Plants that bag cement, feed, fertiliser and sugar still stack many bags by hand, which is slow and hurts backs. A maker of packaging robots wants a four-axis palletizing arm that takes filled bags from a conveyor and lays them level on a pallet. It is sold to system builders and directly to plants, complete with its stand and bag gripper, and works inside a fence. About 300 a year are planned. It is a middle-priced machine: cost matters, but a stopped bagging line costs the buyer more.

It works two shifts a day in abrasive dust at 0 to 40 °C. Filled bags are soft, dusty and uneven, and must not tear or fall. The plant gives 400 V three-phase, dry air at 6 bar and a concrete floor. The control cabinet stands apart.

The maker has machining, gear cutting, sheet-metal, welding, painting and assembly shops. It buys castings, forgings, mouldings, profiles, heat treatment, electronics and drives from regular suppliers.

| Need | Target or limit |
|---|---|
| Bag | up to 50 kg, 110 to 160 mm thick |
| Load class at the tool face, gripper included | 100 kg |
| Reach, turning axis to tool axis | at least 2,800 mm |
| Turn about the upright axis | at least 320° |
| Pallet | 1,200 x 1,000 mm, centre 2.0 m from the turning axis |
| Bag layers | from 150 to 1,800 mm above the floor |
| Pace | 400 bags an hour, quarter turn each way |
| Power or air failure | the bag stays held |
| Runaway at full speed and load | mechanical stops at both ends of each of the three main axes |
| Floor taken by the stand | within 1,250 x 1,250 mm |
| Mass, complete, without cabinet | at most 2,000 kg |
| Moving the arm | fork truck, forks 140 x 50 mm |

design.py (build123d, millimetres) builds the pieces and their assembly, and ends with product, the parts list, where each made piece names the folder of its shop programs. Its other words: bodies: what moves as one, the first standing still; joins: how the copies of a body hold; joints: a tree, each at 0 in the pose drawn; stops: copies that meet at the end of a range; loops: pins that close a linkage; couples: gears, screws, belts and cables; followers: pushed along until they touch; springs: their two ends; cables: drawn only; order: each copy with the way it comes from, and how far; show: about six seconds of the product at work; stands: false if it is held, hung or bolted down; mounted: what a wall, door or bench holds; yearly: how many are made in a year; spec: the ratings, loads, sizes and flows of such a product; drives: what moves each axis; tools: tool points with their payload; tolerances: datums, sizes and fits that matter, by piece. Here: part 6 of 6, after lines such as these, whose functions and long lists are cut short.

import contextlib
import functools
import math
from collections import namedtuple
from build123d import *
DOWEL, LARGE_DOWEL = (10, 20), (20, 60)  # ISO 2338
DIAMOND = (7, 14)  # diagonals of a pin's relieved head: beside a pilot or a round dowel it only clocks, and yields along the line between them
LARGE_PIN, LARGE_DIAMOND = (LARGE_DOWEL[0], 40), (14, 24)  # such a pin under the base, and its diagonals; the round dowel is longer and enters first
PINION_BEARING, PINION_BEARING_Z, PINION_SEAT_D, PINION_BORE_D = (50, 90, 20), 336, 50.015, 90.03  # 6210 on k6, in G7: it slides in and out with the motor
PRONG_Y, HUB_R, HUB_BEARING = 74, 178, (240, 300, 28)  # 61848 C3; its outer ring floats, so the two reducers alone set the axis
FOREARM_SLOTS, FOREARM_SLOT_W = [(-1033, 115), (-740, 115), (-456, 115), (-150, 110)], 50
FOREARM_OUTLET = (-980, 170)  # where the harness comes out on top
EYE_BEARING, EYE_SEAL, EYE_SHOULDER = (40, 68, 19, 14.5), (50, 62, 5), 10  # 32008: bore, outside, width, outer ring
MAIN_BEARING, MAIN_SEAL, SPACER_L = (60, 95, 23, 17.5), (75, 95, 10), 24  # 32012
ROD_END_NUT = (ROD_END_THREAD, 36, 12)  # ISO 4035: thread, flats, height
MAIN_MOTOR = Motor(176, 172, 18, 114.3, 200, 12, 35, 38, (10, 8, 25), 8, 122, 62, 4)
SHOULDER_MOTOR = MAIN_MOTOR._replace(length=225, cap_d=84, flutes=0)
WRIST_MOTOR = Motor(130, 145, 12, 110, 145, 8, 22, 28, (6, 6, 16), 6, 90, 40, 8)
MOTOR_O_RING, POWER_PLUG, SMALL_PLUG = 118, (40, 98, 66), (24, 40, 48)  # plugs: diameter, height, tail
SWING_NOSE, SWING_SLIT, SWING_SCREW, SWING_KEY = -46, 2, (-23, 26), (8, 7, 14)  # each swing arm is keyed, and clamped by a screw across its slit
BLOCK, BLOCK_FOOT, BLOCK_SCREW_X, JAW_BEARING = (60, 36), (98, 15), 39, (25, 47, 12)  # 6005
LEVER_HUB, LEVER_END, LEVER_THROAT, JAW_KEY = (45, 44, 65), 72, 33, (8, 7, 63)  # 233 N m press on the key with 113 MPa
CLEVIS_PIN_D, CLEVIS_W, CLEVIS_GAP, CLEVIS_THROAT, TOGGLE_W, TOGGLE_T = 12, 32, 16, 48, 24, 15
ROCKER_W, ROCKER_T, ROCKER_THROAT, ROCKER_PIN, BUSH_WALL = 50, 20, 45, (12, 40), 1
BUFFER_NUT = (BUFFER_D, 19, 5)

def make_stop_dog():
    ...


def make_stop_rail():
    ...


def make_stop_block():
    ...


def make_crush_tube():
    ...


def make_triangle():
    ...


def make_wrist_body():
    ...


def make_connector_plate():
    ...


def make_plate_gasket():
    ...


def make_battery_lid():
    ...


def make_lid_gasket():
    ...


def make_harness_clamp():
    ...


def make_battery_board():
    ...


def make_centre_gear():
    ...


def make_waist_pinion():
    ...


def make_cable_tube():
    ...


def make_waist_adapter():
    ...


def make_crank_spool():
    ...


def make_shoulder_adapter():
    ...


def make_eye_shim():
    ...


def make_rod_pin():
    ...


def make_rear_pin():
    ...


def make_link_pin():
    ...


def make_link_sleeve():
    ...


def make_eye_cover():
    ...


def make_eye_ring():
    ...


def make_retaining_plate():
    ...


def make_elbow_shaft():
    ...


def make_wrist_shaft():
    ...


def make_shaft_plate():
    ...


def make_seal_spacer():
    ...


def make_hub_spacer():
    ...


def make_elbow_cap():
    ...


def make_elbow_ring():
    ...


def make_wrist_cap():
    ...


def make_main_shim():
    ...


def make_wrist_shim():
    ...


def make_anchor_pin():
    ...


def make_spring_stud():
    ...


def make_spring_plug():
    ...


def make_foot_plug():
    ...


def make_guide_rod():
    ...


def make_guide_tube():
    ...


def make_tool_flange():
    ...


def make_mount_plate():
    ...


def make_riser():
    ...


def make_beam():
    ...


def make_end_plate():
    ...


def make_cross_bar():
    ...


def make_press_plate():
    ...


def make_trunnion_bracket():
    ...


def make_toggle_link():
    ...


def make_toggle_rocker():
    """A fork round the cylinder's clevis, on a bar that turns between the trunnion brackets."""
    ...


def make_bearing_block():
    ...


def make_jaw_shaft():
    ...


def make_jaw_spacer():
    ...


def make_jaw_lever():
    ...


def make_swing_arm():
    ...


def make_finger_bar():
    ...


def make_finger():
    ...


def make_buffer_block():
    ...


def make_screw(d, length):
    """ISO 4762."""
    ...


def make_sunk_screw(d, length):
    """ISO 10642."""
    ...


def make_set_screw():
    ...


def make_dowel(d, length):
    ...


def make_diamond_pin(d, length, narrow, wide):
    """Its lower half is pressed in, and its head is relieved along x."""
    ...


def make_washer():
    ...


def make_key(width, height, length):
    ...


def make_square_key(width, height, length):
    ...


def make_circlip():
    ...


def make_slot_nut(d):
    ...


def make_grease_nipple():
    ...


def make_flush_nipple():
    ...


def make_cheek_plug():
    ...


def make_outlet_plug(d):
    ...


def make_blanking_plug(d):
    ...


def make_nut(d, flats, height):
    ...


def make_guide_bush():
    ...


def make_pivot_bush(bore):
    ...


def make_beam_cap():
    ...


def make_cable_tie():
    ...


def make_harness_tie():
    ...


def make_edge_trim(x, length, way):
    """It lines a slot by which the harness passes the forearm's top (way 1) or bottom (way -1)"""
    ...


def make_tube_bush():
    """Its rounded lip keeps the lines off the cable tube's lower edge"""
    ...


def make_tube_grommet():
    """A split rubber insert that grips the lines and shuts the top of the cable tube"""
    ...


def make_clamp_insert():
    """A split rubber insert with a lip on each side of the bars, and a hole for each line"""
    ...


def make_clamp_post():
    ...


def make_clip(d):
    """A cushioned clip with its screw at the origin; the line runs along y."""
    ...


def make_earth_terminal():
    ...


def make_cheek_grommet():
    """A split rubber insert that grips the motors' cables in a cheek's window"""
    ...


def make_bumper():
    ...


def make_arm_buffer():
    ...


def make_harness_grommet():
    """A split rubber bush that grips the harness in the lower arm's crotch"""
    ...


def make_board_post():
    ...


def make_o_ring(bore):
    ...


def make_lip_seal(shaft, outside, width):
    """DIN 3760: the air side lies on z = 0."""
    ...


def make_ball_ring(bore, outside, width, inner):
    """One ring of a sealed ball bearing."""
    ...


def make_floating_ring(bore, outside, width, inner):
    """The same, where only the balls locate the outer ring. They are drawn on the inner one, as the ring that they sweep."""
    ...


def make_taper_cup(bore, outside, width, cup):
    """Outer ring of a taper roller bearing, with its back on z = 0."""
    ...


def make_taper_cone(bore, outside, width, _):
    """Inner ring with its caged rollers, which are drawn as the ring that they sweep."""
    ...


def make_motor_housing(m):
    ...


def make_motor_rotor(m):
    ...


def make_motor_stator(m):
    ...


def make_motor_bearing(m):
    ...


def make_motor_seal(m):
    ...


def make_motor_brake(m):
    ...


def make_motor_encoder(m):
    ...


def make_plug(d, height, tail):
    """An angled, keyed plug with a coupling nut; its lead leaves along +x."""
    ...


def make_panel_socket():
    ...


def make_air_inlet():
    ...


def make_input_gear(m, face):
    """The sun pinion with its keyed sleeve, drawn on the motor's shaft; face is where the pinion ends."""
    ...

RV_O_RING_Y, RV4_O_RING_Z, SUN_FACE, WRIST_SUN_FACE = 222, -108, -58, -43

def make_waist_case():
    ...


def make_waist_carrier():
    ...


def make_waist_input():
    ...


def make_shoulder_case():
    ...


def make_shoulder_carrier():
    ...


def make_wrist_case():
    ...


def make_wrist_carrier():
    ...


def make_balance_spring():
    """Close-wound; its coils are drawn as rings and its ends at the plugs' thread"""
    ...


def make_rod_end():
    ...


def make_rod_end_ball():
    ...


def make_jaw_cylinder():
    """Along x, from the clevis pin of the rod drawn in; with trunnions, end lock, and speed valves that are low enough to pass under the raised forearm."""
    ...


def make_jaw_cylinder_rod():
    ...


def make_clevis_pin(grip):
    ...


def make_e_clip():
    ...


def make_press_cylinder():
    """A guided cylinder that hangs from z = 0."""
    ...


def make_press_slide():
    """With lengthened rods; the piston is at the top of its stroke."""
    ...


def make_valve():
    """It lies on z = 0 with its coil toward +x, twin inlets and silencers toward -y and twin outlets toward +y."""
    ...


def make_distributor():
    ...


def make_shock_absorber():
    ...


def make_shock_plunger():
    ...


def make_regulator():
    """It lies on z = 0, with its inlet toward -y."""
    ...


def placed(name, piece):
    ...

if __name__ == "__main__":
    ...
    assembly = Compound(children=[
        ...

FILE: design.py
        *placed("Triangle", make_triangle()),  # Triangle
        *placed("Wrist body", make_wrist_body()),  # Wrist body
        *placed("Shoulder adapter", make_shoulder_adapter()),  # Shoulder adapter
        *placed("Waist adapter", make_waist_adapter()),  # Waist adapter
        *placed("Eye cover", make_eye_cover()),  # Eye cover
        *placed("Eye ring", make_eye_ring()),  # Eye ring
        *placed("Elbow cap", make_elbow_cap()),  # Elbow cap
        *placed("Elbow ring", make_elbow_ring()),  # Elbow ring
        *placed("Wrist cap", make_wrist_cap()),  # Wrist cap
        *placed("Retaining plate", make_retaining_plate()),  # Retaining plate
        *placed("Rod pin", make_rod_pin()),  # Rod pin
        *placed("Rear pin", make_rear_pin()),  # Rear pin
        *placed("Link pin", make_link_pin()),  # Link pin
        *placed("Link sleeve", make_link_sleeve()),  # Link sleeve
        *placed("Anchor pin", make_anchor_pin()),  # Anchor pin
        *placed("Spring stud", make_spring_stud()),  # Spring stud
        *placed("Centre gear", make_centre_gear()),  # Centre gear
        *placed("Waist pinion", make_waist_pinion()),  # Waist pinion
        *placed("Elbow shaft", make_elbow_shaft()),  # Elbow shaft
        *placed("Wrist shaft", make_wrist_shaft()),  # Wrist shaft
        *placed("Crank spool", make_crank_spool()),  # Crank spool
        *placed("Seal spacer", make_seal_spacer()),  # Seal spacer
        *placed("Hub spacer", make_hub_spacer()),  # Hub spacer
        *placed("Jaw shaft", make_jaw_shaft()),  # Jaw shaft
        *placed("Tool flange", make_tool_flange()),  # Tool flange
        *placed("Jaw spacer", make_jaw_spacer()),  # Jaw spacer
        *placed("Spring plug", make_spring_plug()),  # Spring plug
        *placed("Cable tube", make_cable_tube()),  # Cable tube
        *placed("Jaw lever", make_jaw_lever()),  # Jaw lever
        *placed("Trunnion bracket", make_trunnion_bracket()),  # Trunnion bracket
        *placed("Guide rod", make_guide_rod()),  # Guide rod
        *placed("Guide tube", make_guide_tube()),  # Guide tube
        *placed("Connector plate", make_connector_plate()),  # Connector plate
        *placed("Swing arm", make_swing_arm()),  # Swing arm
        *placed("Plate gasket", make_plate_gasket()),  # Plate gasket
        *placed("Battery board", make_battery_board()),  # Battery board
        *placed("Beam", make_beam()),  # Beam
        *placed("Mount plate", make_mount_plate()),  # Mount plate
        *placed("Riser", make_riser()),  # Riser
        *placed("End plate", make_end_plate()),  # End plate
        *placed("Cross bar", make_cross_bar()),  # Cross bar
        *placed("Press plate", make_press_plate()),  # Press plate
        *placed("Bearing block", make_bearing_block()),  # Bearing block
        *placed("Finger bar", make_finger_bar()),  # Finger bar
        *placed("Buffer block", make_buffer_block()),  # Buffer block
        *placed("Finger", make_finger()),  # Finger
        *placed("Shaft plate", make_shaft_plate()),  # Shaft plate
        *placed("Eye shim", make_eye_shim()),  # Eye shim
        *placed("Main shim", make_main_shim()),  # Main shim
        *placed("Wrist shim", make_wrist_shim()),  # Wrist shim
        *placed("Foot plug", make_foot_plug()),  # Foot plug
        *placed("Stop dog", make_stop_dog()),  # Stop dog
        *placed("Harness clamp", make_harness_clamp()),  # Harness clamp
        *placed("Toggle link", make_toggle_link()),  # Toggle link
        *placed("Toggle rocker", make_toggle_rocker()),  # Toggle rocker
        *placed("Stop rail", make_stop_rail()),  # Stop rail
        *placed("Stop block", make_stop_block()),  # Stop block
        *placed("Crush tube", make_crush_tube()),  # Crush tube
        *placed("Battery lid", make_battery_lid()),  # Battery lid
        *placed("Lid gasket", make_lid_gasket()),  # Lid gasket
        *placed("Waist motor housing", make_motor_housing(MAIN_MOTOR)),  # Waist motor housing
        *placed("Waist motor stator", make_motor_stator(MAIN_MOTOR)),  # Waist motor stator
        *placed("Waist motor rotor", make_motor_rotor(MAIN_MOTOR)),  # Waist motor rotor
        *placed("Waist motor bearing", make_motor_bearing(MAIN_MOTOR)),  # Waist motor bearing
        *placed("Waist motor seal", make_motor_seal(MAIN_MOTOR)),  # Waist motor seal
        *placed("Waist motor brake", make_motor_brake(MAIN_MOTOR)),  # Waist motor brake
        *placed("Waist motor encoder", make_motor_encoder(MAIN_MOTOR)),  # Waist motor encoder
        *placed("Shoulder motor housing", make_motor_housing(SHOULDER_MOTOR)),  # Shoulder motor housing
        *placed("Shoulder motor stator", make_motor_stator(SHOULDER_MOTOR)),  # Shoulder motor stator
        *placed("Shoulder motor rotor", make_motor_rotor(SHOULDER_MOTOR)),  # Shoulder motor rotor
        *placed("Shoulder motor bearing", make_motor_bearing(SHOULDER_MOTOR)),  # Shoulder motor bearing
        *placed("Shoulder motor seal", make_motor_seal(SHOULDER_MOTOR)),  # Shoulder motor seal
        *placed("Shoulder motor brake", make_motor_brake(SHOULDER_MOTOR)),  # Shoulder motor brake
        *placed("Shoulder motor encoder", make_motor_encoder(SHOULDER_MOTOR)),  # Shoulder motor encoder
        *placed("Wrist motor housing", make_motor_housing(WRIST_MOTOR)),  # Wrist motor housing
        *placed("Wrist motor stator", make_motor_stator(WRIST_MOTOR)),  # Wrist motor stator
        *placed("Wrist motor rotor", make_motor_rotor(WRIST_MOTOR)),  # Wrist motor rotor
        *placed("Wrist motor bearing", make_motor_bearing(WRIST_MOTOR)),  # Wrist motor bearing
        *placed("Wrist motor seal", make_motor_seal(WRIST_MOTOR)),  # Wrist motor seal
        *placed("Wrist motor brake", make_motor_brake(WRIST_MOTOR)),  # Wrist motor brake
        *placed("Wrist motor encoder", make_motor_encoder(WRIST_MOTOR)),  # Wrist motor encoder
        *placed("Waist reducer case", make_waist_case()),  # Waist reducer case
        *placed("Waist reducer carrier", make_waist_carrier()),  # Waist reducer carrier
        *placed("Waist reducer input", make_waist_input()),  # Waist reducer input
        *placed("Shoulder reducer case", make_shoulder_case()),  # Shoulder reducer case
        *placed("Shoulder reducer carrier", make_shoulder_carrier()),  # Shoulder reducer carrier
        *placed("Shoulder reducer input", make_input_gear(SHOULDER_MOTOR, SUN_FACE)),  # Shoulder reducer input
        *placed("Wrist reducer case", make_wrist_case()),  # Wrist reducer case
        *placed("Wrist reducer carrier", make_wrist_carrier()),  # Wrist reducer carrier
        *placed("Wrist reducer input", make_input_gear(WRIST_MOTOR, WRIST_SUN_FACE)),  # Wrist reducer input
        *placed("Inner ring 32008", make_taper_cone(*EYE_BEARING)),  # Inner ring 32008
        *placed("Outer ring 32008", make_taper_cup(*EYE_BEARING)),  # Outer ring 32008
        *placed("Inner ring 32012", make_taper_cone(*MAIN_BEARING)),  # Inner ring 32012
        *placed("Outer ring 32012", make_taper_cup(*MAIN_BEARING)),  # Outer ring 32012
        *placed("Inner ring 61848", make_floating_ring(*HUB_BEARING, inner=True)),  # Inner ring 61848
        *placed("Outer ring 61848", make_floating_ring(*HUB_BEARING, inner=False)),  # Outer ring 61848
        *placed("Inner ring 6210", make_floating_ring(*PINION_BEARING, inner=True)),  # Inner ring 6210
        *placed("Outer ring 6210", make_floating_ring(*PINION_BEARING, inner=False)),  # Outer ring 6210
        *placed("Inner ring 6005", make_ball_ring(*JAW_BEARING, inner=True)),  # Inner ring 6005
        *placed("Outer ring 6005", make_ball_ring(*JAW_BEARING, inner=False)),  # Outer ring 6005
        *placed("O-ring 85", make_o_ring(85)),  # O-ring 85
        *placed("O-ring 95", make_o_ring(95)),  # O-ring 95
        *placed("O-ring 118", make_o_ring(118)),  # O-ring 118
        *placed("O-ring 155", make_o_ring(155)),  # O-ring 155
        *placed("O-ring 279", make_o_ring(279)),  # O-ring 279
        *placed("O-ring 302", make_o_ring(302)),  # O-ring 302
        *placed("Key 10x8x25", make_key(*MAIN_MOTOR.key)),  # Key 10x8x25
        *placed("Key 8x7x63", make_key(*JAW_KEY)),  # Key 8x7x63
        *placed("Key 8x7x14", make_square_key(*SWING_KEY)),  # Key 8x7x14
        *placed("Key 6x6x16", make_key(*WRIST_MOTOR.key)),  # Key 6x6x16
        *placed("Slot nut M4", make_slot_nut(4)),  # Slot nut M4
        *placed("Slot nut M6", make_slot_nut(6)),  # Slot nut M6
        *placed("Slot nut M8", make_slot_nut(8)),  # Slot nut M8
        *placed("Clip 7", make_clip(7)),  # Clip 7
        *placed("Clip 10", make_clip(10)),  # Clip 10
        *placed("Blanking plug 6", make_blanking_plug(6)),  # Blanking plug 6
        *placed("Blanking plug 8", make_blanking_plug(8)),  # Blanking plug 8
        *placed("Eye seal", make_lip_seal(*EYE_SEAL)),  # Eye seal
        *placed("Main seal", make_lip_seal(*MAIN_SEAL)),  # Main seal
        *placed("Set screw", make_set_screw()),  # Set screw
        *placed("Dowel", make_dowel(*DOWEL)),  # Dowel
        *placed("Diamond pin", make_diamond_pin(*DOWEL, *DIAMOND)),  # Diamond pin
        *placed("Large diamond pin", make_diamond_pin(*LARGE_PIN, *LARGE_DIAMOND)),  # Large diamond pin
        *placed("Large dowel", make_dowel(*LARGE_DOWEL)),  # Large dowel
        *placed("E-clip", make_e_clip()),  # E-clip
        *placed("Washer", make_washer()),  # Washer
        *placed("Circlip", make_circlip()),  # Circlip
        *placed("Clevis pin", make_clevis_pin(CLEVIS_W)),  # Clevis pin
        *placed("Knee pin", make_clevis_pin(ROCKER_W)),  # Knee pin
        *placed("Rocker pin", make_dowel(*ROCKER_PIN)),  # Rocker pin
        *placed("Pivot bush 12", make_pivot_bush(12)),  # Pivot bush 12
        *placed("Pivot bush 16", make_pivot_bush(16)),  # Pivot bush 16
        *placed("Grease nipple", make_grease_nipple()),  # Grease nipple
        *placed("Outlet plug", make_outlet_plug(10)),  # Outlet plug
        *placed("Hub plug", make_outlet_plug(12)),  # Hub plug
        *placed("Flush nipple", make_flush_nipple()),  # Flush nipple
        *placed("Cheek plug", make_cheek_plug()),  # Cheek plug
        *placed("Guide bush", make_guide_bush()),  # Guide bush
        *placed("Beam cap", make_beam_cap()),  # Beam cap
        *placed("Cable tie", make_cable_tie()),  # Cable tie
        *placed("Harness tie", make_harness_tie()),  # Harness tie
        *placed("Edge trim", make_edge_trim(*FOREARM_SLOTS[-1], -1)),  # Edge trim
        *placed("Outlet trim", make_edge_trim(*FOREARM_OUTLET, 1)),  # Outlet trim
        *placed("Tube bush", make_tube_bush()),  # Tube bush
        *placed("Tube grommet", make_tube_grommet()),  # Tube grommet
        *placed("Clamp insert", make_clamp_insert()),  # Clamp insert
        *placed("Clamp post", make_clamp_post()),  # Clamp post
        *placed("Earth terminal", make_earth_terminal()),  # Earth terminal
        *placed("Cheek grommet", make_cheek_grommet()),  # Cheek grommet
        *placed("Bumper", make_bumper()),  # Bumper
        *placed("Arm buffer", make_arm_buffer()),  # Arm buffer
        *placed("Harness grommet", make_harness_grommet()),  # Harness grommet
        *placed("Board post", make_board_post()),  # Board post
        *placed("Power socket", make_panel_socket()),  # Power socket
        *placed("Signal socket", make_panel_socket()),  # Signal socket
        *placed("Air inlet", make_air_inlet()),  # Air inlet
        *placed("Balance spring", make_balance_spring()),  # Balance spring
        *placed("Rod end", make_rod_end()),  # Rod end
        *placed("Rod end ball", make_rod_end_ball()),  # Rod end ball
        *placed("Rod end nut", make_nut(*ROD_END_NUT)),  # Rod end nut
        *placed("Jaw cylinder", make_jaw_cylinder()),  # Jaw cylinder
        *placed("Jaw cylinder rod", make_jaw_cylinder_rod()),  # Jaw cylinder rod
        *placed("Press cylinder", make_press_cylinder()),  # Press cylinder
        *placed("Press slide", make_press_slide()),  # Press slide
        *placed("Valve", make_valve()),  # Valve
        *placed("Distributor", make_distributor()),  # Distributor
        *placed("Power plug", make_plug(*POWER_PLUG)),  # Power plug
        *placed("Small plug", make_plug(*SMALL_PLUG)),  # Small plug
        *placed("Regulator", make_regulator()),  # Regulator
        *placed("Shock absorber", make_shock_absorber()),  # Shock absorber
        *placed("Shock plunger", make_shock_plunger()),  # Shock plunger
        *placed("Buffer nut", make_nut(*BUFFER_NUT)),  # Buffer nut
        *placed("Red screw M6x16", make_screw(6, 16)),  # Red screw M6x16
        *placed("Red screw M8x20", make_screw(8, 20)),  # Red screw M8x20
        *placed("Red screw M8x90", make_screw(8, 90)),  # Red screw M8x90
        *placed("Red screw M12x80", make_screw(12, 80)),  # Red screw M12x80
        *placed("Red sunk screw M6x25", make_sunk_screw(6, 25)),  # Red sunk screw M6x25
        *placed("Screw M3x6", make_screw(3, 6)),  # Screw M3x6
        *placed("Screw M4x8", make_screw(4, 8)),  # Screw M4x8
        *placed("Screw M4x12", make_screw(4, 12)),  # Screw M4x12
        *placed("Screw M4x30", make_screw(4, 30)),  # Screw M4x30
        *placed("Screw M6x10", make_screw(6, 10)),  # Screw M6x10
        *placed("Screw M6x12", make_screw(6, 12)),  # Screw M6x12
        *placed("Screw M6x16", make_screw(6, 16)),  # Screw M6x16
        *placed("Screw M6x25", make_screw(6, 25)),  # Screw M6x25
        *placed("Screw M6x35", make_screw(6, 35)),  # Screw M6x35
        *placed("Screw M8x20", make_screw(8, 20)),  # Screw M8x20
        *placed("Screw M8x25", make_screw(8, 25)),  # Screw M8x25
        *placed("Screw M8x30", make_screw(8, 30)),  # Screw M8x30
        *placed("Screw M8x35", make_screw(8, 35)),  # Screw M8x35
        *placed("Screw M8x65", make_screw(8, 65)),  # Screw M8x65
        *placed("Screw M10x20", make_screw(10, 20)),  # Screw M10x20
        *placed("Screw M10x35", make_screw(10, 35)),  # Screw M10x35
        *placed("Screw M12x35", make_screw(12, 35)),  # Screw M12x35
        *placed("Screw M12x50", make_screw(12, 50)),  # Screw M12x50
        *placed("Screw M12x65", make_screw(12, 65)),  # Screw M12x65
        *placed("Screw M16x50", make_screw(16, 50)),  # Screw M16x50
        *placed("Screw M16x80", make_screw(16, 80)),  # Screw M16x80
        *placed("Screw M16x100", make_screw(16, 100)),  # Screw M16x100
        *placed("Screw M16x130", make_screw(16, 130)),  # Screw M16x130
        *placed("Screw M16x140", make_screw(16, 140)),  # Screw M16x140
        *placed("Screw M20x40", make_screw(20, 40)),  # Screw M20x40
        *placed("Sunk screw M6x30", make_sunk_screw(6, 30)),  # Sunk screw M6x30
        *placed("Sunk screw M8x20", make_sunk_screw(8, 20)),  # Sunk screw M8x20
        *placed("Sunk screw M8x35", make_sunk_screw(8, 35)),  # Sunk screw M8x35
        *placed("Zinc screw M8x20", make_screw(8, 20)),  # Zinc screw M8x20
        *placed("Zinc screw M8x45", make_screw(8, 45)),  # Zinc screw M8x45
        *placed("Zinc screw M16x45", make_screw(16, 45)),  # Zinc screw M16x45
    ])
